We run a chain of orthopaedic clinics that fits, services and repairs artificial legs at a fixed price per wearer.
We need a complete right leg prosthesis, from socket to foot, for people who have lost the whole leg at the hip joint.

1. Quantity: 200 legs a year, each socket made to one wearer's shape.
2. Price aim: 12,000 euros a leg, ready to fit.
3. Wearers weigh up to 100 kg: 1,000 N standing, 1,200 N on toe or heel, 50 N m of twist. Strength to ISO 10328, level P5.
4. Mass: 7 kg at most, with shoe.
5. Sitting: the thigh must bend at least 110° and the knee 120°, and the wearer must sit level.
6. The foot must clear the floor in swing without the wearer rising on the sound foot.
7. The knee must adapt its resistance to each phase of the step, and resist with at least 75 N m up to 90° for stairs and sitting down. If its supply fails, it must not give way.
8. 40 hours of use between charges. Rain and sweat are normal; no open charging contacts.
9. When seated, the wearer must be able to turn the lower leg aside by hand, and it must lock again by itself.
10. The socket must take up at least 15 mm of daily change in girth, by hand.
11. Reference fitting: knee axis about 510 mm above the floor, shoe EU 41 with a 10 mm heel. Between hip and ankle the leg may be 100 mm wide at most, to go under trousers.
12. It must align with our stock adapters: pyramids 10 mm high with four 14° flats, 17 mm across the tip, on a 25 mm radius dome; M8 set screws; 30 and 34 mm tubes.
13. Our fitters must set the stride and change worn parts with hand tools.
14. We expect a maker with the trade's usual means: machining, sheet metal, welding, laminating, moulding, printing, casting, forging, textiles, heat treatment, coating and electronics, in house or nearby.

---

**Loads that run from toe to pelvis**

1. *Load cases.* The worst bending comes from 1,200 N on the toe, 165 mm ahead of the ankle: 198 N m there. A line from the toe to the hip's upper front pivot passes about 98 mm ahead of the knee, so the knee's extension stop sees 1,200 × 0.098 = 118 N m.

**A hip that shortens the leg**

2. *Four-bar hip on the socket's front.* A single hinge there is simpler, but it swings the leg at full length. With the linkage drawn at 30° of thigh flexion, the four-bar lifts the knee 10 to 24 mm more, depending on where the single hinge would sit. Its pivots are 27 mm apart above and 64 mm below, with a 111 mm rear link and a 67 mm front link. The thigh swings through 133°. The rear link's arms, 40 mm apart, pass either side of the 37.8 mm upper part when the wearer sits. The lower rear hinge is skewed and turns the leg out by 3.5°, so the front link and damper rod run on spherical bearings.

3. *Hip damping without power.* A 14 mm bore damper with a 14 mm stroke brakes the swing. At 2.5 kN its rod side sees 2,500/126 = 20 MPa, under the 28 MPa rating of the bought check valves. A grooved liner gives six stride settings, and two needles set the resistance. Two polyurethane bands start the swing. In stance the front link rests on a bronze pad, so body weight bypasses the damper.

4. *Links in 7075.* They are milled (the model still shows them bare, without the anodising that sweat calls for): at 200 a year forging dies would not pay, and steel links would weigh nearly three times as much. The rear link's axles are hardened and run in replaceable bushes.

**A knee that brakes but never drives**

5. *Hydraulic brake, not a motor.* A driven knee giving 75 N m at 1 rad/s takes 75 W; a 12 Wh cell would last ten minutes of that. A damper needs power only to turn its valves.

6. *Damper size.* Its lever is 20 mm straight, 26 mm at 45° and 17.4 mm at 90°. So 75 N m at 90° needs 4.3 kN, or 13.7 MPa on a 20 mm bore. A 16 mm bore would need 21 MPa. Two 150:1 gearmotors turn identical valve cores, one for flexion and one for extension. A sprung accumulator takes the rod's oil and helps the knee to straighten.

7. *Knee frame.* Milled from solid it would start as a block of about 4.5 kg; laminated, it would need seats bonded in. I choose an A356 investment casting with 2.5 mm walls and bored seats, used as cast. The knee's bushes sit in its ears and the motors beside the damper, which keeps the knee 85 mm wide.

8. *Power and failure.* 3.4 Ah over 40 hours allows 85 mA on average; electronics take up to 60 mA. I choose one 18650 cell, which leaves 25 mA on average for the valve motors. A coil charges it through the nylon rear cover. A 0.47 F reserve turns the flexion valve to its stance setting if the cell fails.

9. *Sensing and leads.* A magnet on the knee axle gives the angle. Strain gauges inside the ankle adapter give load and moment. Everything electrical sits on the shin's side of the knee joint, so no lead crosses hip or knee. Six leads leave the main board's hood, one of them down the shin tube.

**Turning, aligning and standing**

10. *Rotator above the knee.* A turntable is locked by a sprung slide, which a button pushes clear. Placed here, it turns knee and shin together, as crossing the leg needs.

11. *Adapters.* Pyramids are 420 stainless at 34 HRC rather than titanium: heavier, but cheaper in material and cutting. Receivers and clamps are 7075.

12. *Foot.* Carbon leaves would be lighter but need press moulds. The price aim favours two 42CrMo4 leaves, cut from sheet, rolled, hardened and peened. The 46 × 6 mm keel works at 1,200 × 143/276 = 622 MPa on the toe; the 46 × 5 mm heel leaf at 1,200 × 103/192 = 644 MPa.

**A socket for one body**

13. *Sintered PA12 shell and wing.* Laminating each socket takes a plaster model and hand lay-up. Sintering works from the scan and includes strap pads and rebates. It costs some weight. Two ratchet straps draw the wing over the shell, with 20 mm to spare. A bent steel plate under the seat carries the hip.

**Making**

- Sintered PA12: socket shell, wing, flap, buckles, covers, board hood.
- Milled 7075: hip links, damper bodies, knee head, rod eyes.
- Turned: pins, knee bearing rings, rods, pistons, glands, valve cores, adapters; hardened pins, rings and rods are ground.
- Cut from sheet: lamination plate, leaves, timing washers.
- Cast: knee frame. Moulded in silicone: liner, foot shell, valve plug.
- Bought: bearings, bushes, seals, check valves, gearmotors, cell, coil, gauges, belts, fasteners.

**Assembly and service**

1. Bond plate and filler into the shell; add flap, wing, liner, buckles and straps.
2. Build, fill and test both dampers.
3. Pin the hip damper into its housing; add front link, bands, upper part, rear link and cover. Bolt the hip to the socket.
4. Add the swivel adapter, thigh tube and clamps.
5. Bond the gauges and their board into the ankle adapter, then fit the shin tube.
6. Bond the shin clamp and bumper into the knee frame and fit the main board with five of its leads; then add shin with the sixth, hood, damper with knee head, axle, caps and rear cover.
7. Join rotator, knee and foot; align, then torque the set screws.

Fitters reach the needles behind a silicone plug, and the stride setting with the hip's front cover off. The hip damper's trunnion pins and the knee damper's lower pin are tapped for a puller. For the pressed bushes and plain pins, a hand-screwed M12 clamp with sleeves and push pins is to come with the legs.

**Check against the brief**

The model doesn't yet have the turned lever and longer damper that knee resistance calls for, nor the hand-screwed clamp, nor the anodising that its bare aluminium parts need.

- *Quantity:* suits the chosen processes; no hard dies for metal.
- *Price:* not costed. Sintered sockets, sheet-steel leaves, steel pyramids and a shared valve core serve it.
- *Strength:* to be tested, the knee bearings first, before any leg goes to a wearer. The toe case puts 118/0.0197 = 6.0 kN in the damper rod; with the 1.2 kN load that is 3.6 kN a bearing, and 3.6 × 2,240/1,200 = 6.7 kN at the P5 proof load. A ball bearing that fits the ear's width has a static rating near 2.4 kN, and one rated for 6.7 kN is as broad as the 52 mm ear. So the knee turns on hardened rings in flanged polymer bushes: 6,700/(14 × 6.45) = 74 MPa, against a rating of 150. At the 2,240 N proof load the leaves reach about 1,200 MPa against a yield of 1,350. At the standard's ultimate load, 3,360 N, the elastic sum gives 644 × 2.8 = 1,800 MPa: whether they bend or break has to be worked out, and thicker leaves drawn if they break. The as-cast frame, the 50 N m twist and fatigue are to be tested.
- *Mass:* estimated at 5.6 kg with shoe and sock; adding up the parts comes nearer 6.3 kg. To be weighed.
- *Thigh and knee bend:* met, 133° for 110° and 122° for 120°.
- *Sitting level:* not shown. The socket's floor, with its liner, plate and filler, is 15 mm thick, and ahead of it the hip's upper part hangs about 34 mm lower. How far that tips the wearer on a firm seat has to be worked out; if it does, the floor and hip must be redrawn or the sound side padded, then tried at fitting.
- *Floor clearance:* to be tested.
- *Knee resistance:* 75 N m at 90° takes 13.7 MPa, under the 28 MPa that its check valves are rated for; to be tested. How the valves follow each phase of the step isn't shown: their control program has to be written and tried. The lever falls to 13 mm at 100° and would come to nothing near 125°, so a heel on the knee head meets the frame at 122°, just past the 120° asked for. Braking in the last part of kneeling is missed all the same: at the stop the lever is down to 2 mm. That comes of the short damper, and a wearer could fall there. Before release the lever must be turned, and tested, to brake right up to the stop. Turned back by 20° it would keep 13 mm at 120°, but it would also have just 13 mm when straight, where the toe case would put 118/0.0133 = 8.9 kN in the rod; and it would need 46 mm of stroke, where the damper has 45. A longer damper, with rod, pins and stop ring for that force, has to be worked out. The knee bushes have room for it: (8.9 + 1.2)/2 = 5.0 kN each, or 9.4 kN and 104 MPa at the proof load.
- *Supply failure:* provided for; to be tested.
- *40 hours:* to be tested; it depends on how much the valve motors run.
- *Rain and sweat:* varnished boards, a sealed hood and a drained frame; the bare aluminium parts have still to be anodised, and the whole to be tested. No open contacts: met, as it charges by coil.
- *Turning aside:* met, a full turn with a self-locking slide.
- *Girth:* met, 20 mm for 15.
- *Knee height and width:* met, 512 mm for about 510, and 85 mm for 100 at most.
- *Shoe and stock adapters:* met. The foot sits in an EU 41 trainer, sloped 3° for the 10 mm heel; pyramids are 10 mm high and 17 mm across the tip, with four 14° flats on a 25 mm radius dome, M8 set screws and 30 and 34 mm tubes.
- *Hand tools:* met for the stride setting and the set screws; not shown for worn parts, as the clamp for the pressed bushes and plain pins has still to be drawn. The tightest pin, 6 mm thick at the top of the hip, sits in 21 mm of aluminium with 0.02 mm of interference, or about 140 MPa: 0.2 × 140 × π × 6 × 21 = 11 kN to push it out. A hardened pin may be 0.012 mm oversize, which makes that 11 × 0.032/0.02 = 17.6 kN. The clamp's M12 screw gives 40/(0.2 × 0.012) = 16.7 kN at 40 N m, too little: the hole must be reamed to suit the pin, or the clamp drawn for more. The force it needs has still to be measured.

design.py (build123d, millimetres) builds the pieces and their assembly, and ends with product, the parts list, where each made piece names the folder of its shop programs. Its other words: bodies: what moves as one, the first standing still; joins: how the copies of a body hold; joints: a tree, each at 0 in the pose drawn; stops: copies that meet at the end of a range; loops: pins that close a linkage; springs: their two ends; order: each copy with the way it comes from, and how far; show: about six seconds of the product at work; stands: false if it is held, hung or bolted down; mounted: what a wall, door or bench holds; prop: only held or worked on; bends: pressed aside as the other moves; yearly: how many are made in a year; spec: the ratings, loads, sizes and flows of such a product; drives: what moves each axis; harnesses: wires and cables with their ends, holds and runs, cut to length. Part 1 of 4:

FILE: design.py
"""Right hip disarticulation prosthesis: socket, four-bar hydraulic hip, thigh stack, microprocessor knee, shin and foot."""
import functools
from collections import namedtuple
from math import acos, atan2, cos, degrees, exp, hypot, pi, radians, sin, sqrt, tan

from build123d import *


# A hole: its mouth, its way in, drill size and depth; then thread size, depth and pitch, or how it is finished.
Drilled = namedtuple("Drilled", "at along d depth tap tap_depth pitch finish", defaults=(0, 0, 0, ""))
PX, NX, PY, NY, PZ, NZ = (1, 0, 0), (-1, 0, 0), (0, 1, 0), (0, -1, 0), (0, 0, 1), (0, 0, -1)
SIDES = (-1, 1)
PRESS = 0.02  # interference of bearing rings and pins in their seats
DRILL_POINT = 0.18  # of the diameter, at 140 degrees
LEAD_ANGLE = 30
SIDE = Plane((0, 0, 0), x_dir=NY, z_dir=NX)  # side view: forward, up
FRONT = Plane.XZ  # front view: inward, up
FLIP = Rot(0, 180, 0)
# Turned profiles are (radius, height[, radius of the arc that ends there]).
# Contours are corners (a, b) and circles (a, b, radius; negative if hollow), counter-clockwise.
# Loft rows are (height, x from, x to, y from, y to, fullness[, widening toward the front[, narrowing at the arch]]).

# ---- Alignment
SOLE_HEIGHT, HEEL_RISE, TOE_OUT = 31, 3, 1
KNEE_HEIGHT, SHIN_LEAN, SHIN_SLANT = 481, 0.5, 0.5  # the knee axis lies behind the line from midfoot to pelvis, so that weight keeps it straight
ROTATOR_LEAN, THIGH_LEAN, THIGH_SLANT = 5.5, 6, 2.3

# ---- Modular pyramid standard: four 14 degree flats over an R25 dome, held by four M8 set screws
PYRAMID_TIP, PYRAMID_HEIGHT, PYRAMID_ANGLE, PYRAMID_ROUND = 17, 10, 14, 21
DOME_R, DOME_CENTRE = 25, 22
RECEIVER_R, RECEIVER_BORE_R, SEAT_R = 20, 12, 16
NEST_WIDTH, NEST_R, NEST_DEPTH = 25.2, 6, 11.4  # lets the pyramid tilt 7 degrees and leaves each set screw 8 mm of thread
SET_SCREW_HEIGHT = 6.5
PYRAMID_NECK = PYRAMID_TIP - 2 * PYRAMID_HEIGHT * tan(radians(PYRAMID_ANGLE))


def dome(r):
    return sqrt(DOME_R**2 - r**2) - DOME_CENTRE


def polar(r, angle, z=0):
    return (r * cos(radians(angle)), r * sin(radians(angle)), z)


def lead_in(at, along, bore, wide=0.5):
    """A cone that leads a seal or a bearing into its bore."""
    return Drilled(tuple(at), along, bore + 2 * wide, 2 * wide, finish="cone")


def sleeve_profile(bore, outside, z0, z1):
    return [(bore / 2, z0), (outside / 2, z0), (outside / 2, z1), (bore / 2, z1)]


RIM = dome(SEAT_R)
DOME_TOP = [(sqrt(DOME_R**2 - DOME_CENTRE**2), 0, -DOME_R), (PYRAMID_ROUND / 2, 0), (PYRAMID_ROUND / 2, PYRAMID_HEIGHT - 0.6), (PYRAMID_ROUND / 2 - 0.6, PYRAMID_HEIGHT)]
RECEIVER_MOUTH = [(RECEIVER_BORE_R, dome(RECEIVER_BORE_R)), (SEAT_R, RIM, DOME_R), (RECEIVER_R - 1, RIM), (RECEIVER_R, RIM + 1)]
SCREW_TIP = Vector(PYRAMID_NECK / 2 + SET_SCREW_HEIGHT * tan(radians(PYRAMID_ANGLE)), 0, SET_SCREW_HEIGHT)
SCREW_OUT = Vector(cos(radians(PYRAMID_ANGLE)), 0, -sin(radians(PYRAMID_ANGLE)))
QUARTERS = (0, 90, 180, 270)
RECEIVER_HOLES = [Drilled(tuple((SCREW_TIP + SCREW_OUT * 16).rotate(Axis.Z, a)), tuple(-SCREW_OUT.rotate(Axis.Z, a)), 6.8, 16, 8, 14) for a in QUARTERS]
PYRAMID_SEAT, PYRAMID_STUD = 6, 9
# A screwed-in pyramid seats on a washer, which is chosen by thickness so that the flats end square to the joint; two dowels then take the leg's twist
TIMING_THICK, TIMING_BORE, TIMING_D, PYRAMID_DOWEL_X, PYRAMID_DOWEL_TOP = 1.5, 16.3, 35, 13, -2.4
PYRAMID_BASE = PYRAMID_SEAT + TIMING_THICK
KNEE_NECK = 5  # the knee's pyramid stands so much higher on its base


def pyramid_holes(neck):
    return [Drilled((s * PYRAMID_DOWEL_X, 0, -PYRAMID_SEAT - neck), PZ, 4.1, 7 + neck) for s in SIDES]


def pyramid_profile(neck):
    foot = [(3, -15), (7.3, -15), (8, -14.3), (8, -8), (7.2, -8), (7.2, -PYRAMID_SEAT), (17.5, -PYRAMID_SEAT), (18, -5.5)]
    return [*[(r, z - neck) for r, z in foot], (18, dome(18)), *DOME_TOP, (3, PYRAMID_HEIGHT)]


# ---- Thigh stack, for 30 mm modular tube
THIGH_TUBE_D, THIGH_TUBE_WALL, THIGH_TUBE_LENGTH, TUBE_SEAT = 30, 2, 47, 10.5
CLAMP_FOOT, CLAMP_TOP, CLAMP_R, CLAMP_SLIT_FLOOR = 15.5, 26.5, 17, 8  # the tube ends in a closed ring under the slit collar
LUG_REACH, LUG_HALF, SLIT, CLAMP_SCREW_OFFSET = 7.5, 9, 1.5, 1.8  # an M5 screw at 9 N m grips with about 65 N m
CLAMP_LUG_R, CLAMP_LUG_ROUND, CLAMP_LUG_UNDER, CLAMP_TURN = 24, 4, CLAMP_FOOT + 0.5, 90  # the lug lies behind
HEAD_ROOM, CLAMP_SPOT_FACE = 8.8, 16
CLAMP_BULGE = [*RECEIVER_MOUTH[:2], (18, RIM), (RECEIVER_R, 3.5, -11)]
CLAMP_WAIST = [(RECEIVER_R, 4), (18.5, 9.2, -10), (CLAMP_R, 14.4, 10), (CLAMP_R, CLAMP_LUG_UNDER - 1), (CLAMP_R + 1, CLAMP_LUG_UNDER, 1), (RECEIVER_R, CLAMP_LUG_UNDER)]
CLAMP_FLANGE = [(CLAMP_LUG_R, CLAMP_LUG_UNDER + CLAMP_LUG_ROUND, -CLAMP_LUG_ROUND), (CLAMP_LUG_R, CLAMP_TOP - CLAMP_LUG_ROUND), (CLAMP_LUG_R - CLAMP_LUG_ROUND, CLAMP_TOP, -CLAMP_LUG_ROUND)]
CLAMP_BORE = [(15.5, CLAMP_TOP), (15.02, CLAMP_TOP - 0.5), (15.02, TUBE_SEAT), (RECEIVER_BORE_R, TUBE_SEAT)]
TUBE_CLAMP = CLAMP_BULGE + CLAMP_WAIST + CLAMP_FLANGE + CLAMP_BORE
DISC_TOP, DISC_R, DISC_BAND, DISC_CONE, DISC_FLOOR, SWIVEL_HEIGHT = 22, 28, 3, (22.5, -6), 10, 15
SWIVEL_R, SWIVEL_NECK_R, SWIVEL_SCREW_LENGTH, SWIVEL_SCREW_Z, SWIVEL_SCREW_ANGLES = 17.5, 15.5, 10, -14.5, (35, 155, 275)
SWIVEL_DISC = [(0, -DISC_FLOOR), (SWIVEL_R + 0.02, -DISC_FLOOR), (SWIVEL_R + 0.02, 0.5 - DISC_TOP), (SWIVEL_R + 0.5, -DISC_TOP), (DISC_R - 1, -DISC_TOP), (DISC_R, 1 - DISC_TOP, -1), (DISC_R, DISC_BAND - DISC_TOP),
               DISC_CONE, (20.6, dome(18), -2.1), (18, dome(18)), *DOME_TOP, (0, PYRAMID_HEIGHT)]
SWIVEL_SEAT_R = 24.6
SWIVEL_SPOT_FACES = [Drilled(polar(DISC_R, a, SWIVEL_SCREW_Z), polar(-1, a), 6, DISC_R - SWIVEL_SEAT_R, finish="square") for a in SWIVEL_SCREW_ANGLES]
SWIVEL_HOLES = [Drilled(polar(SWIVEL_SEAT_R, a, SWIVEL_SCREW_Z), polar(-1, a), 4.2, 11, 5, 9.5) for a in SWIVEL_SCREW_ANGLES]
SWIVEL_BOLT_SEAT, SWIVEL_BOLT_HOLES = 19, [Drilled((0, 0, -DISC_FLOOR), PZ, 6.8, 12, 8, 10)]
SWIVEL_RECEIVER = [*RECEIVER_MOUTH, (RECEIVER_R, 7.5), (DISC_R - 1.5, SWIVEL_HEIGHT - 1, 8), (DISC_R - 1.5, SWIVEL_HEIGHT), (SWIVEL_R - 0.02, SWIVEL_HEIGHT), (SWIVEL_R - 0.02, 19.9), (SWIVEL_NECK_R, 19.9),
                   (SWIVEL_NECK_R, 25.1), (SWIVEL_R - 0.02, 25.1), (SWIVEL_R - 0.02, 26.2), (SWIVEL_R - 0.5, 26.7), (4.5, 26.7), (4.5, SWIVEL_BOLT_SEAT), (7.5, SWIVEL_BOLT_SEAT), (7.5, NEST_DEPTH),
                   (RECEIVER_BORE_R, NEST_DEPTH)]

# ---- Rotator
ROTATOR_R, ROTATOR_STEP, ROTATOR_FLOOR, ROTATOR_TOP, ROTATOR_HEIGHT = 24, 8.5, 17.3, 24, 29.5
RING_R, RING_PITCH, RING_UNDER, TABLE_R, TABLE_NECK_R, TABLE_HOLLOW_R = 20, 0.75, 21.05, 18.46, 16.3, 13.3
TABLE_UNDER, TABLE_FLANGE = ROTATOR_FLOOR - ROTATOR_HEIGHT, RING_UNDER - 0.05 - ROTATOR_HEIGHT
LOCK_END, LOCK_LENGTH, LOCK_NOSE, LOCK_WIDTH, LOCK_R, LOCK_PLAY = 18.3, 18, 8, 8, 2.2, 0.04
LOCK_TRAVEL, LOCK_FLOOR, BUTTON_Z, NOTCH_DEPTH = 5.5, 12.4, 14.8, 4.3
ROTATOR_BODY = [(0, NEST_DEPTH), (RECEIVER_BORE_R, NEST_DEPTH), *RECEIVER_MOUTH[:2], (17.5, RIM), (RECEIVER_R, 3, -8.5), (RECEIVER_R, ROTATOR_STEP), (ROTATOR_R - 2, ROTATOR_STEP), (ROTATOR_R, ROTATOR_STEP + 2, -2),
                (ROTATOR_R, 20.5), (ROTATOR_R - 1, 21.5, -1), (22.2, 21.5), (22.2, ROTATOR_TOP - 1), (21.2, ROTATOR_TOP, -1), (RING_R, ROTATOR_TOP), (RING_R, 20.9), (RING_R + 0.2, 20.9), (RING_R + 0.2, 19.5),
                (TABLE_R + 0.04, 19.5), (TABLE_R + 0.04, ROTATOR_FLOOR), (0, ROTATOR_FLOOR)]
TURNTABLE = [(0, TABLE_UNDER + NOTCH_DEPTH), (TABLE_HOLLOW_R, TABLE_UNDER + NOTCH_DEPTH), (TABLE_HOLLOW_R, TABLE_UNDER), (TABLE_R - 0.4, TABLE_UNDER), (TABLE_R, TABLE_UNDER + 0.4), (TABLE_R, TABLE_FLANGE),
             (TABLE_NECK_R, TABLE_FLANGE), (TABLE_NECK_R, dome(TABLE_NECK_R)), *DOME_TOP, (0, PYRAMID_HEIGHT)]
ROTATOR_RING = [(TABLE_NECK_R + 0.6, RING_UNDER), (RING_R - 0.45, RING_UNDER), (RING_R, RING_UNDER + 0.45), (RING_R, ROTATOR_TOP - 0.45), (RING_R - 0.45, ROTATOR_TOP), (TABLE_NECK_R + 0.2, ROTATOR_TOP),
                (TABLE_NECK_R + 0.2, RING_UNDER + 0.4)]
RING_HOLES = [Drilled((0, s * 18.1, ROTATOR_TOP), NZ, 1.5, 1.7) for s in SIDES]
GUIDE_SEAT, BUTTON_HEAD, GUIDE_END, BUTTON_TIP, BUTTON_ROOT = 21, 33, 35, 40, LOCK_END - 5.3
BUTTON_GUIDE = [(3.15, GUIDE_SEAT), (3.7, GUIDE_SEAT), (3.98, GUIDE_SEAT + 0.4), (3.98, ROTATOR_R), (6, ROTATOR_R), (6, 29), (5.4, GUIDE_END, -32), (4.55, GUIDE_END), (4.55, 27), (3.15, 27)]
BUTTON = [(0, BUTTON_ROOT), (1.1, BUTTON_ROOT), (1.5, BUTTON_ROOT + 0.4), (1.5, BUTTON_HEAD), (4.5, BUTTON_HEAD), (4.5, BUTTON_TIP - 3), (1.5, BUTTON_TIP, -3), (0, BUTTON_TIP)]
LOCK_PIN_HOLES = [Drilled((LOCK_END, 0, BUTTON_Z), NX, 2.5, 8.5, 3, 7)]
BUTTON_HOLES = [Drilled((ROTATOR_R, 0, BUTTON_Z), NX, 8, ROTATOR_R - GUIDE_SEAT, finish="flat"), Drilled((GUIDE_SEAT, 0, BUTTON_Z), NX, 3.2, 4)]

# ---- Hip linkage: (forward, up) from the root of its pyramid
TOP_LINK = 27
UPPER_BALL, LOWER_BALL, ROD_BALL = (-3, 158), (27, 98), (4, 99)
UPPER_HINGE, LOWER_HINGE = (UPPER_BALL[0] - TOP_LINK, UPPER_BALL[1]), (-13, 48)
TRUNNION, BAND_ANCHOR = (7, 28), (21, 30)
HINGE_TILT, HINGE_SKEW = 17.5, 17  # turn the leg out by 3.5 degrees as it flexes
REAR_LINK_SWING = 121.2  # swings the thigh through 133 degrees, until the front link meets the upper part
SKEW = Vector(-1, -tan(radians(HINGE_SKEW)), tan(radians(HINGE_TILT))).normalized()


def spot(point, x=0):
    return Vector(x, -point[0], point[1])


BALL_BORE, BALL_OUTSIDE, BALL_WIDTH, BALL_RING_WIDTH, BALL_SPHERE = 6, 14, 6, 4, 10  # ISO 12240-1 GE6
FORK_HALF, LINK_HALF, LEVER_HALF, LEVER_SLOT_HALF = 7.5, 5.5, 9, 5
ARM_IN, ARM_OUT, BUSH_SEAT, AXLE_HALF = 20, 28.5, 27.5, 28.65
MOUNT_FACE, BOLT_SEAT, BOLT_HEIGHTS, UPPER_HALF = -25, -18, (190, 207), 18.9
UPPER_SIDE = [(*UPPER_HINGE, 8), (*UPPER_BALL, 11), (44, 212, -58), (-14.5, 218), (MOUNT_FACE, 218), (MOUNT_FACE - 3.5, 169.6, -3.5)]
UPPER_FRONT = [(-UPPER_HALF, 140), (UPPER_HALF, 140), (UPPER_HALF - 10, 180, 10), (3, 204, 13), (-3, 204, 13), (10 - UPPER_HALF, 180, 10)]
BOLT_RECESS = [(-2, 184, 8), (2, 184, 8), (1, 206.5, 8), (-1, 206.5, 8)]
UPPER_SLOT = [(-FORK_HALF, 135), (FORK_HALF, 135), (FORK_HALF, 183), (-FORK_HALF, 183)]
UPPER_SLOT_FLOOR = -15
# Extension ends where the front link's back meets a pad on the upper part's nose: 2 kN in stance, which passes the damper by
STOP_HEIGHT, LINK_BACK = 142, UPPER_BALL[0] - 10
UPPER_NOSE = [(UPPER_SLOT_FLOOR, 156), (*UPPER_HINGE, 7.95), (-32, 145, -5), (-22, 139, 3.5), (UPPER_SLOT_FLOOR, 135.5)]
HIP_STOP_PAD = [(0, -5), (2.6, -5), (3.01, -4.4), (3.01, 0), (5, 0), (5, LINK_BACK - UPPER_SLOT_FLOOR - 0.3), (4.7, LINK_BACK - UPPER_SLOT_FLOOR), (0, LINK_BACK - UPPER_SLOT_FLOOR)]
SPIGOT_D, SPIGOT_LENGTH = 12, 3
UPPER_HOLES = [Drilled(tuple(spot(UPPER_HINGE, UPPER_HALF)), NX, 8, 39, finish="ream"), Drilled(tuple(spot(UPPER_BALL, UPPER_HALF)), NX, BALL_BORE - PRESS, 39, finish="ream"),
               *[Drilled((0, -BOLT_SEAT, u), PY, 8.5, 8) for u in BOLT_HEIGHTS], *[Drilled((0, -MOUNT_FACE, u), NY, SPIGOT_D, SPIGOT_LENGTH + 0.2, finish="flat") for u in BOLT_HEIGHTS],
               Drilled((0, -UPPER_SLOT_FLOOR, STOP_HEIGHT), PY, 6 - PRESS, 6, finish="ream"), Drilled((0, 8 - UPPER_HINGE[0], UPPER_HINGE[1]), NY, 3.3, 8, 4, 6)]
WEB_BACK, WEB_FRONT, ARM_MIDDLE = -38, -30, 19
# The arms are crowned; they swell round the lower hinge and sweep in to the pyramid. Rows: height, crest, back edge, front edges of the outer and the inner arm, fullness.
ARMS = [(4, 22.2, 17.5, 12, 12, 2.4), (12, 24, 22.5, 8, 10, 2.4), (22, 26.4, 28, 3.5, 8.5, 2.4), (36, 29.2, 33, -1.5, 8, 2.4), (50, 30.2, 36, -5, 9.5, 2.4), (68, 28.9, 39, -3, 13, 2.4),
        (90, 27.2, 39.5, 8, 17, 2.5), (115, 27.2, 39, 18, 20.5, 2.8), (140, 28.2, 38, 22, 22, 3.6), (154, ARM_OUT, 37.7, 22.3, 22.3, 5), (168, ARM_OUT, 37.7, 22.3, 22.3, 5)]
ARM_ENDS = [(-15, 11, 5), (12, 40), (*UPPER_HINGE, 8), (-46, 40)]
ARM_GAP = [(-ARM_IN - 1.2, 0), (ARM_IN + 1.2, 0), (ARM_IN, 63), (ARM_IN, 175), (-ARM_IN, 175), (-ARM_IN, 63)]  # opens downward, where the housing swings askew
ARM_FLUTE, FLUTE_R = [(146, -0.3), (112, 0.9), (78, -0.3)], 4  # heights and depths
WEB_WINDOWS = [[(-ARM_IN, 175), (18 - ARM_IN, 122, 18), (ARM_IN - 18, 122, 18), (ARM_IN, 175)], [(ARM_IN, 5), (ARM_IN - 7, 66, 7), (7 - ARM_IN, 72, 7), (-ARM_IN, 5)]]
HINGES = [(spot(UPPER_HINGE), Vector(NX)), (spot(LOWER_HINGE), SKEW)]
REAR_LINK_HOLES = [*[Drilled(tuple(at + way * s * (BUSH_SEAT + sunk)), tuple(-way * s), 13.5, sunk, finish="flat") for (at, way), sunk in zip(HINGES, (1.5, 8)) for s in SIDES],
                   *[Drilled(tuple(at + way * BUSH_SEAT), tuple(-way), 10, 2 * BUSH_SEAT + 1, finish="ream") for at, way in HINGES]]
LINK_SIDE = [(*UPPER_BALL, 10), (LINK_BACK + 12, 137, 12), (-34, 109, -30), (*ROD_BALL, 8.5), (14.6, 89.5, -3.2), (*LOWER_BALL, 10), (34, 91, 3), (LOWER_BALL[0] + 0.5, LOWER_BALL[1], 9.5), (53, 149, -46)]
LINK_FRONT = [(-LEVER_HALF, 80), (LEVER_HALF, 80), (LEVER_HALF - 60, 108, 60), (LINK_HALF + 60, 146, -60), (LINK_HALF, 175), (-LINK_HALF, 175), (-LINK_HALF - 60, 146, -60), (60 - LEVER_HALF, 108, 60)]
LEVER_SLOT = [(-LEVER_SLOT_HALF, 75), (LEVER_SLOT_HALF, 75), (LEVER_SLOT_HALF - 3.5, 108, 3.5), (3.5 - LEVER_SLOT_HALF, 108, 3.5)]
LEVER_SLOT_FLOOR, EYE_RECESS_R = 14.6, 15.4


def race_seat(at, half):
    """A bore from one side, whose shoulder stops a spherical bearing in the middle of the width."""
    mouth = tuple(at + Vector(half, 0, 0))
    return [Drilled(mouth, NX, BALL_OUTSIDE - 1.5, 2 * half + 1), Drilled(mouth, NX, BALL_OUTSIDE - PRESS, half + BALL_RING_WIDTH / 2, finish="flat"), lead_in(mouth, NX, BALL_OUTSIDE, 0.3)]


LINK_HOLES = [*race_seat(spot(UPPER_BALL), LINK_HALF), *race_seat(spot(LOWER_BALL), LINK_HALF), Drilled(tuple(spot(ROD_BALL, LEVER_HALF)), NX, BALL_BORE - PRESS, 19, finish="ream")]
HOUSING_HALF, EAR_HALF, POCKET_HALF, POCKET_FLOOR, WINDOW_HALF = 18, 12.5, 14, -1, 11.5
HOUSING_FLOOR, BRIDGE_UNDER, BRIDGE_TOP = PYRAMID_SEAT + PYRAMID_STUD, 71, 86.5
HOUSING_SIDE = [(-16.5, PYRAMID_BASE), (16.5, PYRAMID_BASE), (15, 26, 12), (23, 75, 4), (21, 76, 3), (7.5, 74, -10), (-11, 51, 12), (-15, 42, 12)]
EAR_SIDE = [(19, BRIDGE_UNDER), (33, BRIDGE_UNDER + 4, 4), (33, 85, 4), (*LOWER_BALL, 8.5), (17.5, 85, -4)]
HOUSING_POCKET = [(4.5 - POCKET_HALF, HOUSING_FLOOR + 4.5, 4.5), (POCKET_HALF - 4.5, HOUSING_FLOOR + 4.5, 4.5), (POCKET_HALF - 4.5, BRIDGE_UNDER - 4.5, 4.5), (4.5 - POCKET_HALF, BRIDGE_UNDER - 4.5, 4.5)]
HOUSING_WINDOW = [*HOUSING_POCKET[:2], (POCKET_HALF - 4.5, 34.5, 4.5), (WINDOW_HALF, 39.5), (WINDOW_HALF, 80), (-WINDOW_HALF, 80), (-WINDOW_HALF, 39.5), (4.5 - POCKET_HALF, 34.5, 4.5)]
BUFFER_AT, BUFFER_D, BUFFER_HEIGHT, BUFFER_FLOOR = 31.5, 8, 10, 78
BAND_X, BAND_CORD, BAND_PIN_D = 12.5, 2, 4
THRUST_SEAT, BUSH_LENGTH = 17, 7
BUSH_END = BUSH_SEAT - BUSH_LENGTH
COVER_SCREW = (19, 50)
HOUSING_HOLES = [Drilled(tuple(spot(LOWER_BALL, EAR_HALF)), NX, BALL_BORE - PRESS, 26, finish="ream"), Drilled(tuple(spot(TRUNNION, HOUSING_HALF)), NX, 10, 37, finish="ream"),
                 Drilled(tuple(spot(BAND_ANCHOR, HOUSING_HALF)), NX, BAND_PIN_D - PRESS, 37, finish="ream"),
                 *[Drilled(tuple(spot(COVER_SCREW, s * HOUSING_HALF)), (-s, 0, 0), 2.5, 7, 3, 5.5) for s in SIDES],
                 Drilled((0, 0, PYRAMID_BASE), PZ, 15, 11.5, 16, 9.7, 1, "square"), *[Drilled((s * PYRAMID_DOWEL_X, 0, PYRAMID_BASE), PZ, 4 - PRESS, 5.6, finish="ream") for s in SIDES],
                 Drilled((0, -BUFFER_AT, BRIDGE_TOP), NZ, BUFFER_D - 0.1, BRIDGE_TOP - BUFFER_FLOOR, finish="square"),
                 *[Drilled(tuple(spot(LOWER_HINGE) + SKEW * s * 23), tuple(-SKEW * s), 10.5, 23 - seat, finish="square") for s, seat in zip(SIDES, (BUSH_END - 0.2, THRUST_SEAT))],
                 Drilled(tuple(spot(LOWER_HINGE) + SKEW * THRUST_SEAT), tuple(-SKEW), 8, 40, finish="ream")]
AXLE_LOCK = spot(LOWER_HINGE) - SKEW * 16.1
HOUSING_LOCK_HOLES = [Drilled(tuple(AXLE_LOCK + Vector(0, 11, 0)), NY, 3.3, 11, 4, 9)]
COVER_WALL, COVER_BACK, COVER_SEAT = 1.5, 12.5, 22
HIP_COVER = [(8, -20, 20, -26, 2, 3), (16, -22.5, 22.5, -32, 8, 3.2), (28, -24, 24, -37, 13, 3.4), (50, -24, 24, -40, 16, 3.5), (74, -22, 22, -41.5, 17.5, 3.5),
             (88, -19.5, 19.5, -42, 18, 4), (100, -17, 17, -41, 17, 4.6), (108, -15.5, 15.5, -38, 14, 4.6)]
OVAL_HEIGHT, OVAL_HALF_WIDTH, OVAL_HALF_HEIGHT, OVAL_FACE = 33, 13, 7, 38.6
BUSH = [(4.02, -BUSH_LENGTH), (4.8, -BUSH_LENGTH), (5.015, 0.5 - BUSH_LENGTH), (5.015, 0), (6.5, 0), (6.5, 1), (4.3, 1), (4.02, 0.7)]  # as pressed in; 55 MPa at most
ROD_PIN = [(0, -14.8), (2.6, -14.8), (3.002, -14.4), (3.002, -13.6), (2, -13.6), (2, -11.4), (3.002, -11.4), (3.002, 11.4), (2, 11.4), (2, 13.6), (3.002, 13.6), (3.002, 14.4), (2.6, 14.8), (0, 14.8)]
BAND_LENGTH = (spot(ROD_BALL) - spot(BAND_ANCHOR)).length


def pin_profile(d, half):
    return [(0, -half), (d / 2 - 0.4, -half), (d / 2, 0.5 - half), (d / 2, half - 0.5), (d / 2 - 0.4, half), (0, half)]


def end_holes(half):
    return [Drilled((0, 0, s * half), (0, 0, -s), 4.2, 12.5, 5, 10) for s in SIDES]


def plug_seats(galleries):
    """The counterbores on whose shoulders the expander plugs are set."""
    return [Drilled(h.at, h.along, PLUG_D, PLUG_LENGTH, finish="square") for h in galleries]


def spacer_profile(fork):
    end = fork - 0.03
    return [(3.05, BALL_WIDTH / 2), (3.9, BALL_WIDTH / 2), (3.9, end - 0.4), (3.5, end), (3.05, end)]


def groove(r, root, z0, z1):
    return [(r, z0), (root, z0), (root, z1), (r, z1)]


AXLE_D = 7.99
HIP_AXLE = pin_profile(AXLE_D, AXLE_HALF)
THRUST_SLEEVE = sleeve_profile(8.05, 9.9, THRUST_SEAT, BUSH_END - 0.05)  # takes the load along the skew axle
TRUNNION_SEAT_R, TRUNNION_R, TRUNNION_DEPTH = 4.004, 2.99, 4.4
TRUNNION_PIN = [(1.5, -TRUNNION_DEPTH), (3.7, -TRUNNION_DEPTH), (TRUNNION_SEAT_R, 0.4 - TRUNNION_DEPTH), (TRUNNION_SEAT_R, 0), (TRUNNION_R, 0), (TRUNNION_R, 3.6), (2.7, 4), (1.5, 4)]
TRUNNION_BUSH = [(3.3, 0.1), (4.7, 0.1), (5.015, 0.6), (5.015, 4.1), (3.02, 4.1), (3.02, 0.4)]
LONG_SPACER, SHORT_SPACER = spacer_profile(FORK_HALF), spacer_profile(LEVER_SLOT_HALF)  # they go into their forks on a short slave pin

# ---- Hip damper: heights from the trunnion
HIP_DAMPER_LENGTH = (spot(ROD_BALL) - spot(TRUNNION)).length
HD_BOTTOM, HD_TOP, HD_HALF, HD_FRONT, HD_FLOOR, HD_BOSS, HD_BOSS_TOP = -8.5, 40, 11, -24, -4, 13.9, 7
HD_PLAN = [(0, 0, HD_HALF), (-HD_HALF, HD_FRONT), (HD_HALF, HD_FRONT)]
HD_BOSSES = [(-10, -11.5), (10, -11.5), (HD_BOSS, -6), (HD_BOSS, 6), (3, 10.3), (-3, 10.3), (-HD_BOSS, 6), (-HD_BOSS, -6)]
NEEDLE_X, VALVE_X, PORT_X, GALLERY_Y, NEEDLE_Z, CHECK_Z, RETURN_Y, RETURN_Z, TOP_PORT_Z, COMPENSATOR_Y = 4.8, 5.2, 6, -10, 5.5, 11.5, -10.8, 17, 26, -17
RETURN_ANGLE, LOWER_PORT_ANGLE = 266, 227
PLUG_D, PLUG_LENGTH, CHECK_D, CHECK_LENGTH, EXPANDED = 4, 4, 3, 4.5, 0.02  # gallery plugs and check valves
HIP_GALLERIES = [Drilled((-PORT_X, GALLERY_Y, HD_BOTTOM), PZ, 3, 21.5), Drilled((VALVE_X, GALLERY_Y, HD_BOTTOM), PZ, 3, 35),  # to the lower and the upper chamber
                 Drilled((-PORT_X, HD_FRONT, -0.5), PY, 3, 19), Drilled((PORT_X, HD_FRONT, TOP_PORT_Z), PY, 3, 19),
                 Drilled((HD_HALF, -14, NEEDLE_Z), NX, 3, 15), Drilled((HD_HALF, -18, CHECK_Z), NX, 3, 15.8),  # between the two throttles
                 *[Drilled((s * VALVE_X, HD_FRONT, CHECK_Z), PY, 3, 13.6) for s in SIDES],  # bypasses, checked toward the chambers
                 Drilled(polar(9.4, RETURN_ANGLE, HD_BOTTOM), PZ, 3, 27.5), Drilled((HD_HALF, RETURN_Y, RETURN_Z), NX, 3, 13.4)]  # return channel, checked toward the upper chamber
# Every O-ring clears the thread above its bore, and meets a cone.
HIP_DAMPER_HOLES = [Drilled((0, 0, HD_TOP), NZ, 17, HD_TOP - HD_FLOOR, finish="flat"), Drilled((0, 0, HD_TOP), NZ, 18, 7.8, 19, 6.2, 1, "flat"), lead_in((0, 0, HD_TOP - 7.8), NZ, 17),
                    Drilled((0, 0, HD_FLOOR), NZ, 8, 5.5, finish="ream"), Drilled((0, COMPENSATOR_Y, HD_TOP), NZ, 6.8, 27, 8, 8),
                    *[Drilled((s * HD_BOSS, 0, 0), (-s, 0, 0), 8 - PRESS, TRUNNION_DEPTH, finish="flat") for s in SIDES]]
NEEDLE_HOLES = [Drilled((s * NEEDLE_X, HD_FRONT, NEEDLE_Z), PY, *size) for s in SIDES for size in ((4, 11.2, 0, 0, 0, "ream"), (4.5, 5.2, 5, 4.4, 0.5), (2, 14.5))]
COMPENSATOR_HOLES = [Drilled((0, -14.9, 13), NZ, 2, 7, finish="square")]
NEEDLE = [(0, 0), (2.2, 0), (2.5, 0.3), (2.5, 3.7), (1.97, 4.2), *groove(1.97, 1.2, 5.8, 7.2), (1.97, 8), (1.1, 8), (1.1, 10.5), (0.7, 13.5), (0, 13.5)]  # 0.8 turn off its seat
LINER_SLOT, NEEDLE_SLOT = (1, 0.8), (0.8, 1.2)  # screwdriver slots: width, depth
LINER_GROOVES, LINER_PORT_STEP, LINER_TOP = (3.5, 6, 8.5, 11, 13.5), 60, 28
STEM_END, DETENT_Z, DETENT_FACE, DETENT_LENGTH = -12, -9.6, 4.3, 6
DETENT_LUG = [(-3.5, DETENT_FACE), (3.5, DETENT_FACE), (3.5, 10), (-3.5, 10)]
DETENT_HOLES = [Drilled((0, 11.5, DETENT_Z), NY, 2.5, 9.5, 3, 8.5)]
CYLINDER_LINER = [(0, STEM_END), (3.6, STEM_END), (3.98, STEM_END + 0.4), *groove(3.98, 3.2, -6.7, -5.3), (3.98, HD_FLOOR), (8.1, HD_FLOOR), (8.485, -3.6),
                  (8.485, LINER_TOP - 0.2), (7.3, LINER_TOP - 0.2), (7, 27.3), *[p for z in LINER_GROOVES[::-1] for p in groove(7, 7.4, z + 0.5, z - 0.5)], (7, -1.5), (0, -1.5)]
# The liner clicks into six settings. In each a port at either end faces its gallery; in five a groove's port faces the return channel, and the sixth has no free swing.
LINER_STEPS = range(0, 360, LINER_PORT_STEP)
LINER_PORTS = [Drilled(polar(8.5, a, z), polar(-1, a), d, 2.5) for a, z, d in [*[(RETURN_ANGLE + (k - 2) * LINER_PORT_STEP, z, 1.6) for k, z in enumerate(LINER_GROOVES)],
                                                                               *[(a + step, z, 1.6) for a, z in ((LOWER_PORT_ANGLE, 0), (180 - LOWER_PORT_ANGLE, TOP_PORT_Z)) for step in LINER_STEPS]]]
STEM_HOLES = [Drilled(polar(4, a + 90, DETENT_Z), polar(-1, a + 90), 1.4, 2, finish="square") for a in LINER_STEPS]  # for the detent behind, and for a pin from the front with the cover off
HIP_GLAND = [(3.3, LINER_TOP), (8.1, LINER_TOP), (8.47, 28.4), *groove(8.47, 7.3, 29.2, 31.2), (8.47, 33.8), (9.5, 34.8), (9.5, 39.4), (8.9, HD_TOP), (3.3, HD_TOP), (3.02, 39.7),
             *groove(3.02, 4.3, 37, 35), *groove(3.02, 4.3, 32, 30), (3.02, 28.3)]
HIP_GLAND_HOLES = [Drilled((s * 6.3, 0, HD_TOP), NZ, 2, 2) for s in SIDES]
HIP_PISTON = [(2.5, 15.5), (6.6, 15.5), (6.98, 15.9), *groove(6.98, 5.8, 20, 22), (6.98, 23.1), (6.6, 23.5), (2.5, 23.5)]
HIP_STOP_RING = sleeve_profile(5.9, 12.4, HIP_PISTON[-1][1], LINER_TOP - 0.6)  # keeps the piston under the top port while the damper is filled; in the joint it stays clear of the gland
HIP_EYE_R, HIP_EYE_THICK, HIP_EYE_SHANK = 9.5, 7, 16
HIP_ROD_D, HIP_ROD_TOP = 6, HIP_DAMPER_LENGTH - HIP_EYE_SHANK
HIP_ROD = [(0, 15.5), (2.1, 15.5), (2.5, 15.9), (2.5, 23.5), (2.85, 23.5), (HIP_ROD_D / 2, 24), (HIP_ROD_D / 2, HIP_ROD_TOP - 0.9), (2.75, HIP_ROD_TOP), (2.5, HIP_ROD_TOP),
           (2.5, HIP_ROD_TOP + 7.6), (2.1, HIP_ROD_TOP + 8), (0, HIP_ROD_TOP + 8)]
RELIEF_ROOT, RELIEF_R = 2.15, 1
HIP_ROD_RELIEFS = (HIP_PISTON[-1][1] - RELIEF_R, HIP_ROD_TOP + RELIEF_R)
HIP_EYE_SIDE = [(0, 0, HIP_EYE_R), (-8.5, -12, -4), (-4.5, -HIP_EYE_SHANK), (4.5, -HIP_EYE_SHANK), (8.5, -12, -4)]
HIP_EYE_HOLES = [*race_seat(Vector(), HIP_EYE_THICK / 2), Drilled((0, 0, -HIP_EYE_SHANK), PZ, 4.5, 13, 5, 11.5, 0.5)]

# ---- Knee: heights from its axis
KNEE_FRAME = [(-232, -29, 29, -28, 29, 3), (-205, -32, 32, -31, 42, 3), (-170, -35.5, 35.5, -34, 53, 3), (-105, -40, 40, -37.5, 55, 3), (-62, -40.5, 40.5, -39, 48, 3),
              (-46, -40.5, 40.5, -38.5, 44, 3), (-28, -41, 41, -34.5, 40, 3), (8, -41, 41, -32, 36, 3)]
FRAME_WALL, FRAME_BACK, FRAME_BOTTOM, FRAME_FLOOR = 2.5, 20, -232, -208
EAR_R, EAR_IN, EAR_OUT, CAP_RECESS_D, CAP_FLOOR = 26, 28.5, 38.5, 46, 34.95
FRAME_EAR = [(0, 0, EAR_R), (-FRAME_BACK + 1, -29), (18, -29)]
FRAME_FRONT = [(-50, -240), (50, -240), (50, -22), (33, -6, -16), (13, 2, 4), (-13, 2, 4), (-33, -6, -16), (-50, -22)]
FRAME_ROOM = [(-45, FRAME_FLOOR), (45, FRAME_FLOOR), (45, -56), (EAR_IN, -32), (EAR_IN, 7), (-EAR_IN, 7), (-EAR_IN, -32), (-45, -56)]
KNEE_ROD_PIN, KNEE_BASE_PIN = (-21, 16), (-6, -170)  # the damper's lever is 20 mm straight, 26 at 45 degrees, 17 at 90 and 13 at 100
BASE_PAD, BASE_PIN_HALF = 30, 34
DAMPER_PIN, EYE_PIN = pin_profile(AXLE_D, BASE_PIN_HALF), pin_profile(AXLE_D, 20)
BUMPER_TOP, BUMPER_THICK, BUMPER_WIDTH, BUMPER_FROM, BUMPER_TO, LEDGE_THICK = -9, 4, 15, 16.5, 27.5, 7
KNEE_SWING, FLANK_RISE = 122, 13  # a heel on the lever's flank meets the frame's stop so many degrees sooner than the flank would
BOARD_Y, BOARD_Z, BOARD_WIDTH, BOARD_HEIGHT, BOARD_THICK = -26.5, -115, 36, 72, 1.6
BOARD_HOLES = [(x, z) for x in (-14, 14) for z in (-23, 23)]
HOOD_HALF, HOOD_END, HOOD_Y, HOOD_WALL, HOOD_NOTCH, HOOD_LEADS = 20.4, 52, -18, 1.5, 4.2, (-12, 0, 12)
DRAIN_D = 6
LEAD_HOLE_Z = -18.8
REAR_SCREWS = [(38.8, 12, -88), (32, 12, -192)]
FRAME_HOLES = [*[Drilled((s * EAR_OUT, 0, 0), (-s, 0, 0), CAP_RECESS_D, EAR_OUT - CAP_FLOOR, finish="flat") for s in SIDES], Drilled((CAP_FLOOR, 0, 0), NX, 16, 70, finish="bore"),
               *[Drilled(tuple(spot(KNEE_BASE_PIN, s * 37)), (-s, 0, 0), 13, 37 - BASE_PIN_HALF, finish="flat") for s in SIDES],
               Drilled(tuple(spot(KNEE_BASE_PIN, BASE_PIN_HALF)), NX, 8, 69, finish="ream"), Drilled((-CAP_FLOOR, 0, LEAD_HOLE_Z), PX, 6, 7),
               *[h for x, y, z in REAR_SCREWS for s in SIDES for h in (Drilled((s * (x + 2.5), y, z), (-s, 0, 0), 6.5, 2.5, finish="square"), Drilled((s * x, y, z), (-s, 0, 0), 3.4, 4))],
               Drilled((0, 0, FRAME_BOTTOM), PZ, 38, FRAME_FLOOR - FRAME_BOTTOM + 0.5, finish="flat")]
FRAME_BOARD_HOLES = [Drilled((x, BOARD_Y, BOARD_Z + z), NY, 1.6, 5.5, 2, 4.4) for x, z in BOARD_HOLES]
REAR_WALL, REAR_TOP = 2, -92
CELL_Y, CELL_BOTTOM, CELL_D, CELL_LENGTH, CRADLES = 39.5, -168, 18.6, 68, (-160, -108)
COIL_Y, COIL_Z, COIL_D, COIL_THICK = 51.5, -134, 30, 2
JACK_HEIGHT = 4
CELL_JACK, COIL_JACK, MOTOR_JACK = Pos(0, CELL_Y, CELL_BOTTOM - JACK_HEIGHT) * FLIP, Pos(13.5, COIL_Y - 4.5, COIL_Z - 2) * FLIP, 27 + JACK_HEIGHT
HEAD_R, HEAD_HALF, HEAD_RELIEF, HEAD_HUB, HEAD_TOP, HEAD_SLOT_HALF, HEAD_SLOT_FLOOR = 26.5, 27.5, 22, 28, 23.5, 9, 13
HEAD_LOCK_X = 15.5
HEAD_SIDE = [(0, 0, HEAD_R), (*KNEE_ROD_PIN, 8)]
SEAM_X, SEAM_WIDTH, SEAM_DEPTH, SEAM_SAW, SEAM_SPAN = 18.5, 1.2, 0.8, 20, (-100, 66)
HEAD_FLANK = degrees(atan2(KNEE_ROD_PIN[1], KNEE_ROD_PIN[0]) + acos((HEAD_R - HEAD_SIDE[1][2]) / hypot(*KNEE_ROD_PIN)))  # the way that the lever's flat underside faces
FLEXION_STOP = [tuple(Vector(HEAD_R, -along).rotate(Axis.Z, HEAD_FLANK + FLANK_RISE + KNEE_SWING))[:2] for along in (7, 14.5)]
HEAD_SIDE.append(tuple(Vector(HEAD_R, -14.5).rotate(Axis.Z, HEAD_FLANK + FLANK_RISE))[:2])  # the heel
HEAD_HOLES = [Drilled((HEAD_HUB, 0, 0), NX, 12, 57, finish="ream"), Drilled(tuple(spot(KNEE_ROD_PIN, HEAD_RELIEF)), NX, AXLE_D - PRESS, 45, finish="ream"),
              *[Drilled((s * PYRAMID_DOWEL_X, 0, HEAD_TOP), NZ, 4 - PRESS, 5.6, finish="ream") for s in SIDES],
              Drilled((0, 0, HEAD_TOP), NZ, 15, 13, 16, 11, 1, "square"), Drilled((HEAD_LOCK_X, 31, 0), NY, 8, 14, finish="square"), Drilled((HEAD_LOCK_X, 17, 0), NY, 5, 15, 6, 13.5)]
KNEE_AXLE = [(0, -35), (3.03, -35), (3.03, -37.5), (7.6, -37.5), (8, -37.1), (8, -36), (5.997, -36), (5.997, 35.3), (5.5, 35.9), (0, 35.9)]
KNEE_AXLE_HOLES = [Drilled((0, 0, 35.9), NZ, 4.2, 12.5, 5, 10)]
CAP_ROOF = 41
ANGLE_BOARD_D, ANGLE_BOARD_THICK = 28, 1
# A recess centres the angle board on the axis, and a groove under the rim takes a puller
KNEE_CAP = [(0, CAP_ROOF), (ANGLE_BOARD_D / 2 + 0.08, CAP_ROOF), (ANGLE_BOARD_D / 2 + 0.08, 40.3), (21.5, 40.3), (21.5, 35), (22.6, 35), (23.02, 35.7), (23.02, EAR_OUT), (23.8, EAR_OUT), (23.8, 39.3),
            (25, 39.3), (25, 40.5), (23, 42), (20, 42), (19.5, 42.5), (0, 42.5)]
SHIN_TUBE_D, SHIN_TUBE_WALL, SHIN_TUBE_LENGTH, SHIN_TUBE_TOP = 34, 2, 96, -195  # 34 mm modular tube
SHIN_COLLAR, SHIN_COLLAR_R, SHIN_COLLAR_TOP, SHIN_SLIT_FLOOR = 15, 20, FRAME_BOTTOM - 0.1, 5
SHIN_CLAMP = [(14, -40), (18.4, -40), (18.95, -39.4), (18.95, 0), (29, 0), (29, SHIN_COLLAR), (17.5, SHIN_COLLAR), (17.02, SHIN_COLLAR - 0.5), (17.02, SHIN_COLLAR_TOP - SHIN_TUBE_TOP), (14, SHIN_COLLAR_TOP - SHIN_TUBE_TOP)]

# ---- Knee damper, a twin tube with two rotary valves: heights from its lower pin
KNEE_DAMPER_LENGTH = (spot(KNEE_ROD_PIN) - spot(KNEE_BASE_PIN)).length
KD_HALF, KD_R, KD_BLOCK, KD_TOP, KD_FLOOR = 28.5, 15, 70, 121, 47
KD_PAD, KD_PAD_SPAN = 31.5, (38, 57)  # keeps the plugs 2.8 away from the valve bores
CORE_X, CORE_FOOT, FLEXION_Z, EXTENSION_Z, LOW_SIDE_Z, ACCUMULATOR_Z, BYPASS = 20.7, 38, 43, 52, 34, 18.5, (15.2, 8.5)
REFILL_SEAT = 35
CORE_MOUTH_D, CORE_MOUTH_FLOOR = 8.5, 64.5
CORE_LEAD_IN = [(4, CORE_MOUTH_FLOOR - 0.9), (CORE_MOUTH_D / 2, CORE_MOUTH_FLOOR)]  # a stem seal passes the pin's notch freely, and is then squeezed on this 15 degree cone
# Each chamber empties through its valve core into the low side and the accumulator, and refills from there through a check valve.
# In swing flexion the extension core stands open as well.
KD_SIDE = [(0, 0, 9), (KD_R - 8, 16, 8), (KD_R, KD_BLOCK), (-KD_R, KD_BLOCK), (8 - KD_R, 16, 8)]
PLATE_THICK, PLATE_WIDTH, PLATE_LENGTH, PLATE_SCREW_Y, MOTOR_SCREW_Y = 3, 10, 27, 10.5, 4.5
KNEE_GALLERIES = [Drilled((-KD_PAD, 0, FLEXION_Z), PX, 3, 29), Drilled((KD_PAD, 0, EXTENSION_Z), NX, 3, 20), *[Drilled((s * KD_HALF, 0, LOW_SIDE_Z), (-s, 0, 0), 3, 29 + 5 * s) for s in SIDES],
                  Drilled((*BYPASS, KD_BLOCK), NZ, 3, KD_BLOCK - LOW_SIDE_Z - 0.5), Drilled((KD_PAD, BYPASS[1], EXTENSION_Z), NX, 3, 25), Drilled((BYPASS[0], KD_R, LOW_SIDE_Z), NY, 3, KD_R)]
KNEE_DAMPER_HOLES = [Drilled((0, 0, KD_TOP), NZ, 25, KD_TOP - 50, finish="flat"), Drilled((0, 0, KD_TOP), NZ, 26, 9.3, 27, 7.7, 1, "flat"), lead_in((0, 0, KD_TOP - 9.3), NZ, 25),
                     Drilled((0, 0, 50), NZ, 23, 50 - KD_FLOOR, finish="flat"),
                     Drilled((0, 0, KD_FLOOR), NZ, 8, KD_FLOOR - REFILL_SEAT, finish="square"),
                     *[Drilled((s * CORE_X, 0, KD_BLOCK), NZ, d, KD_BLOCK - floor, finish=finish) for d, floor, finish in ((CORE_MOUTH_D, CORE_MOUTH_FLOOR, "square"), (8, CORE_FOOT, "ream")) for s in SIDES],
                     Drilled((KD_HALF, 0, ACCUMULATOR_Z), NX, 20, 52, finish="flat"), Drilled((KD_HALF, 0, ACCUMULATOR_Z), NX, 21, 9.5, 22, 7.5, 1, "flat"), lead_in((KD_HALF - 9.5, 0, ACCUMULATOR_Z), NX, 20),
                     Drilled((KD_HALF, 0, 0), NX, 10, 58, finish="ream")]
KNEE_DAMPER_SMALL_HOLES = [Drilled((-CORE_X, 0, CORE_FOOT), NZ, 4, 12), Drilled((CORE_X, 0, CORE_FOOT), NZ, 4, 4, finish="square"),
                           *[Drilled((s * CORE_X, t * PLATE_SCREW_Y, KD_BLOCK), NZ, 2.05, 8, 2.5, 6.5) for s in SIDES for t in SIDES]]
# The damper is evacuated and filled through a charging valve on the low side, with both cores open, until the accumulator has lifted by the oil reserve.
CHARGING_HOLES = [Drilled((-10, KD_R, LOW_SIDE_Z), NY, 5, 11.5, 6, 9.5), Drilled((-10, KD_R, LOW_SIDE_Z), NY, 2.5, KD_R)]
SLEEVE_TOP, KNEE_PISTON_TOP = 107, 102
KNEE_SLEEVE = [(10, KD_FLOOR), (11.2, KD_FLOOR), (11.51, KD_FLOOR + 0.5), (11.51, SLEEVE_TOP), (10.4, SLEEVE_TOP), (10, SLEEVE_TOP - 0.8)]
SLEEVE_PORTS = [Drilled(polar(11.5, a, SLEEVE_TOP - 3), polar(-1, a), 2.5, 2.5) for a in QUARTERS]
KNEE_ROD_SEALS, KNEE_GLAND_SEAL, KNEE_PISTON_SEAL = (110.5, 117.5), 109.6, 97
KNEE_GLAND = [(4.3, 105.5), (9.6, 105.5), (9.98, 105.9), (9.98, SLEEVE_TOP), (12.1, SLEEVE_TOP), (12.47, 107.5), *groove(12.47, 11.3, KNEE_GLAND_SEAL - 1, KNEE_GLAND_SEAL + 1), (12.47, 113.3), (13.5, 114.3),
              (13.5, KD_TOP - 0.6), (12.9, KD_TOP), (4.3, KD_TOP), (4.02, KD_TOP - 0.3), *[p for z in KNEE_ROD_SEALS[::-1] for p in groove(4.02, 5.3, z + 1, z - 1)], (4.02, 105.8)]
KNEE_GLAND_HOLES = [Drilled((s * 9, 0, KD_TOP), NZ, 3, 3) for s in SIDES]
KNEE_PISTON = [(3, 92), (9.5, 92), (9.98, 92.5), *groove(9.98, 8.8, KNEE_PISTON_SEAL - 1, KNEE_PISTON_SEAL + 1), (9.98, KNEE_PISTON_TOP - 0.5), (9.5, KNEE_PISTON_TOP), (3, KNEE_PISTON_TOP)]
KNEE_STOP_RING = sleeve_profile(7.9, 18, KNEE_PISTON[-1][1], KNEE_GLAND[0][1] - 0.2)  # meets the gland once the bumper has given half a degree
KNEE_EYE_R, KNEE_EYE_THICK, KNEE_EYE_SHANK = 7.5, 15.8, 17
KNEE_ROD_D, KNEE_ROD_TOP = 8, KNEE_DAMPER_LENGTH - KNEE_EYE_SHANK
KNEE_ROD = [(0, 92), (2.3, 92), (3, 92.7), (3, 100), (2.3, 100), (2.3, KNEE_PISTON_TOP), (3.8, KNEE_PISTON_TOP), (KNEE_ROD_D / 2, 102.5), (KNEE_ROD_D / 2, KNEE_ROD_TOP - 1.1), (3.7, KNEE_ROD_TOP),
            (2.3, KNEE_ROD_TOP), (2.3, KNEE_ROD_TOP + 2), (3, KNEE_ROD_TOP + 2), (3, KNEE_ROD_TOP + 9.3), (2.3, KNEE_ROD_TOP + 10), (0, KNEE_ROD_TOP + 10)]
KNEE_EYE_SIDE = [(0, 0, KNEE_EYE_R), (-5, -KNEE_EYE_SHANK), (5, -KNEE_EYE_SHANK)]
KNEE_EYE_HOLES = [Drilled((KNEE_EYE_THICK / 2, 0, 0), NX, 10, 17, finish="ream"), Drilled((0, 0, -KNEE_EYE_SHANK), PZ, 5, 17, 6, 15)]
CORE_R, CORE_PIN_R, CORE_PIN_Z = 3.99, 1, 67.6
VALVE_CORE = [(2, CORE_FOOT + 0.7), (3.6, CORE_FOOT + 0.7), (CORE_R, CORE_FOOT + 1.2), *[p for z in (FLEXION_Z, EXTENSION_Z) for p in groove(CORE_R, 3.5, z + 1.1, z + 2.1)],
              *groove(CORE_R, 3.2, 58, 59.4), (CORE_R, 69.6), (3.7, 69.9), (0, 69.9), (0, 55.2), (2, 54)]
CORE_WINDOWS = [Drilled((-4.2, 0, z - 0.9), PX, 2.5, 4) for z in (FLEXION_Z, EXTENSION_Z)]

# From there an eccentric groove meters stance: 0.3 mm2, falling evenly to nothing at 87 degrees. At 1 rad/s the knee brakes with 10 N m at 56 degrees and 80 N m at 76.
METER_CENTRE, METER_SPAN, METER_SAW, METER_WIDTH, METER_HEIGHTS = polar(1, 32)[:2], (100, 180), 16, 0.4, (FLEXION_Z - 0.4, EXTENSION_Z - 0.4)
CORE_PIN_HOLES = [Drilled((0, -4, CORE_PIN_Z), PY, 2.05, 3)]
CORE_NOTCH = [(-5.6, 66.6, 1.6), (CORE_PIN_R - 1.6, 66.6, 1.6), (CORE_PIN_R, KD_BLOCK + 1), (-7.2, KD_BLOCK + 1)]  # its two walls stop the core's pin
CORE_SLOT, CORE_SLOT_OFFSET, CORE_SLOT_FLOOR = 2.51, 0.25, 62.5
MOTOR_PLATE_HOLES = [Drilled((0, 0, 0), PZ, 4.1, 4), *[h for s in SIDES for h in (Drilled((0, s * PLATE_SCREW_Y, 0), PZ, 2.7, 4), Drilled((0, s * MOTOR_SCREW_Y, 0), PZ, 3.3, 1.8, finish="square"), Drilled((0, s * MOTOR_SCREW_Y, 1.8), PZ, 1.8, 2))]]
OIL_RESERVE, ACCUMULATOR_STROKE, ACCUMULATOR_SEAL = 1.5, 8, -17  # the rod's volume takes 6.9 mm; the rest is for cold, for heat and for oil lost
ACCUMULATOR_CAP = [(1, 22.5), (10.4, 22.5), (11, 23.1), (11, KD_HALF - 0.6), (10.4, KD_HALF), (1, KD_HALF)]
ACCUMULATOR_SEAT, ACCUMULATOR_STEM = -13.5, ACCUMULATOR_CAP[0][1] - OIL_RESERVE - ACCUMULATOR_STROKE
ACCUMULATOR_PISTON = [(0, -23.5), (5, -23.5), (5, -21), (9.5, -21), (9.95, -20.5), *groove(9.95, 8.7, ACCUMULATOR_SEAL - 1, ACCUMULATOR_SEAL + 1), (9.95, ACCUMULATOR_SEAT - 0.3), (9.65, ACCUMULATOR_SEAT),
                      (6, ACCUMULATOR_SEAT), (6, ACCUMULATOR_STEM - 1), (5, ACCUMULATOR_STEM), (0, ACCUMULATOR_STEM)]
ACCUMULATOR_CAP_HOLES = [Drilled((s * 5.5, 0, KD_HALF), NZ, 2.5, 3) for s in SIDES]

# ---- Shin and foot: heights from the insole
# Under 1,200 N on toe or heel the leaves work at 630 and 640 MPa; under the 2,240 N proof load of ISO 10328 P5 at 1,200, against a yield of 1,350.
KEEL_TOP, KEEL_THICK, HEEL_THICK, SHELL_WALL, SHELL_SOLE, SHELL_TOP, ANKLE_HEIGHT = 62, 6, 5, 2.4, 5, 74, 82
FOOT_ADAPTER = [(0, KEEL_TOP - ANKLE_HEIGHT), (21.5, KEEL_TOP - ANKLE_HEIGHT), (22, -19.5), (22, -17), (17, -13.5), *groove(17, 13, -12.5, -6.5), (17, dome(17)), *DOME_TOP, (0, PYRAMID_HEIGHT)]
FOOT_DOWEL_Y = 14
FOOT_ADAPTER_HOLES = [Drilled((0, 0, KEEL_TOP - ANKLE_HEIGHT), PZ, 8.5, 15.5, 10, 12.5), Drilled((0, FOOT_DOWEL_Y, KEEL_TOP - ANKLE_HEIGHT), PZ, 4.1, 4.3)]
ANKLE_NECK_TOP, ANKLE_BORE_STEP, ANKLE_BORE = 150, 65, 25
ANKLE_SHOULDER = KNEE_HEIGHT + SHIN_TUBE_TOP - SHIN_TUBE_LENGTH - ANKLE_HEIGHT  # the shin tube stands on it
# The adapter is the load cell. Four foil half bridges are bonded in its bore: front and back read the ankle moment, the two sides the axial load.
# A round board in its top joins them into two full bridges, which are calibrated under dead weights
GAUGE_HEIGHT, GAUGE_WIDTH, GAUGE_LENGTH, GAUGE_THICK, GAUGE_BOND = 36, 8, 12, 0.3, 0.03
GAUGE_BOARD_D, GAUGE_BOARD_THICK, GAUGE_PAD_R = 26.6, 1.6, 9.3
GAUGE_BOARD_SEAT = ANKLE_NECK_TOP - GAUGE_BOARD_THICK
GAUGE_NETS = ("+3V3 AXIAL_P GND", "+3V3 MOMENT_P GND", "GND AXIAL_N +3V3", "+3V3 MOMENT_N GND")  # lengthwise grid, middle tap, cross grid
ANKLE_ADAPTER = [*RECEIVER_MOUTH, (RECEIVER_R, 13), (15.5, 22), (15.5, ANKLE_SHOULDER), (14.96, ANKLE_SHOULDER), (14.96, ANKLE_NECK_TOP - 1), (14.4, ANKLE_NECK_TOP),
                 (GAUGE_BOARD_D / 2 + 0.5, ANKLE_NECK_TOP), (GAUGE_BOARD_D / 2 + 0.1, ANKLE_NECK_TOP - 0.4),
                 (GAUGE_BOARD_D / 2 + 0.1, GAUGE_BOARD_SEAT), (ANKLE_BORE / 2, GAUGE_BOARD_SEAT), (ANKLE_BORE / 2, ANKLE_BORE_STEP), (RECEIVER_BORE_R, ANKLE_BORE_STEP)]
KEEL_BACK, KEEL_FLAT, KEEL_SLOPE, KEEL_BENDS, KEEL_TOE = 23, 44, 30, (50, 100), 34
KEEL_RAMP = (KEEL_TOP - KEEL_THICK - SHELL_SOLE - (sum(KEEL_BENDS) + KEEL_THICK) * (1 - cos(radians(KEEL_SLOPE)))) / sin(radians(KEEL_SLOPE))
# A leaf's run along its underside: straights, and bends as (inner radius, degrees; upward if positive).
KEEL_RUN = [KEEL_FLAT, (KEEL_BENDS[0], -KEEL_SLOPE), KEEL_RAMP, (KEEL_BENDS[1], KEEL_SLOPE), KEEL_TOE]
LEAF_WIDTH, TOE_WIDTH, TOE_TIP, TOE_R, HEEL_TIP, HEEL_R = 46, 34, -184, 6, 46, 16
KEEL_PLAN = [(0, -1, LEAF_WIDTH / 2), (-LEAF_WIDTH / 2, -95), (TOE_R - TOE_WIDTH / 2, TOE_TIP + TOE_R, TOE_R), (0, -150, -3), (TOE_WIDTH / 2 - TOE_R, TOE_TIP + TOE_R, TOE_R), (LEAF_WIDTH / 2, -95)]
HEEL_PLAN = [(0, HEEL_TIP - HEEL_R, HEEL_R), (-LEAF_WIDTH / 2, -48), (-LEAF_WIDTH / 2, -70), (-19, -110), (19, -110), (LEAF_WIDTH / 2, -70), (LEAF_WIDTH / 2, -48)]
TOE_POCKET, HEEL_POCKET = -162, 38  # where the shell's pockets for the two leaves begin
HEEL_LAP, HEEL_BEND, HEEL_SLOPE, HEEL_END = 42, 40, 39, 12
LEAF_BOLT_X, LEAF_BOLT_AT = 11, 9  # 33 ahead of the edge that the heel leaf pries on: 1.9 kN a bolt
RAMP_FOOT = (KEEL_FLAT - KEEL_BACK + KEEL_BENDS[0] * sin(radians(KEEL_SLOPE)) + KEEL_RAMP * cos(radians(KEEL_SLOPE)), SHELL_SOLE + (KEEL_BENDS[1] + KEEL_THICK) * (1 - cos(radians(KEEL_SLOPE))))
LAP = Pos(spot(RAMP_FOOT)) * Rot(KEEL_SLOPE, 0, 0)  # where the two leaves meet
HEEL_START = (LAP * Pos(0, 0, -HEEL_THICK)).position
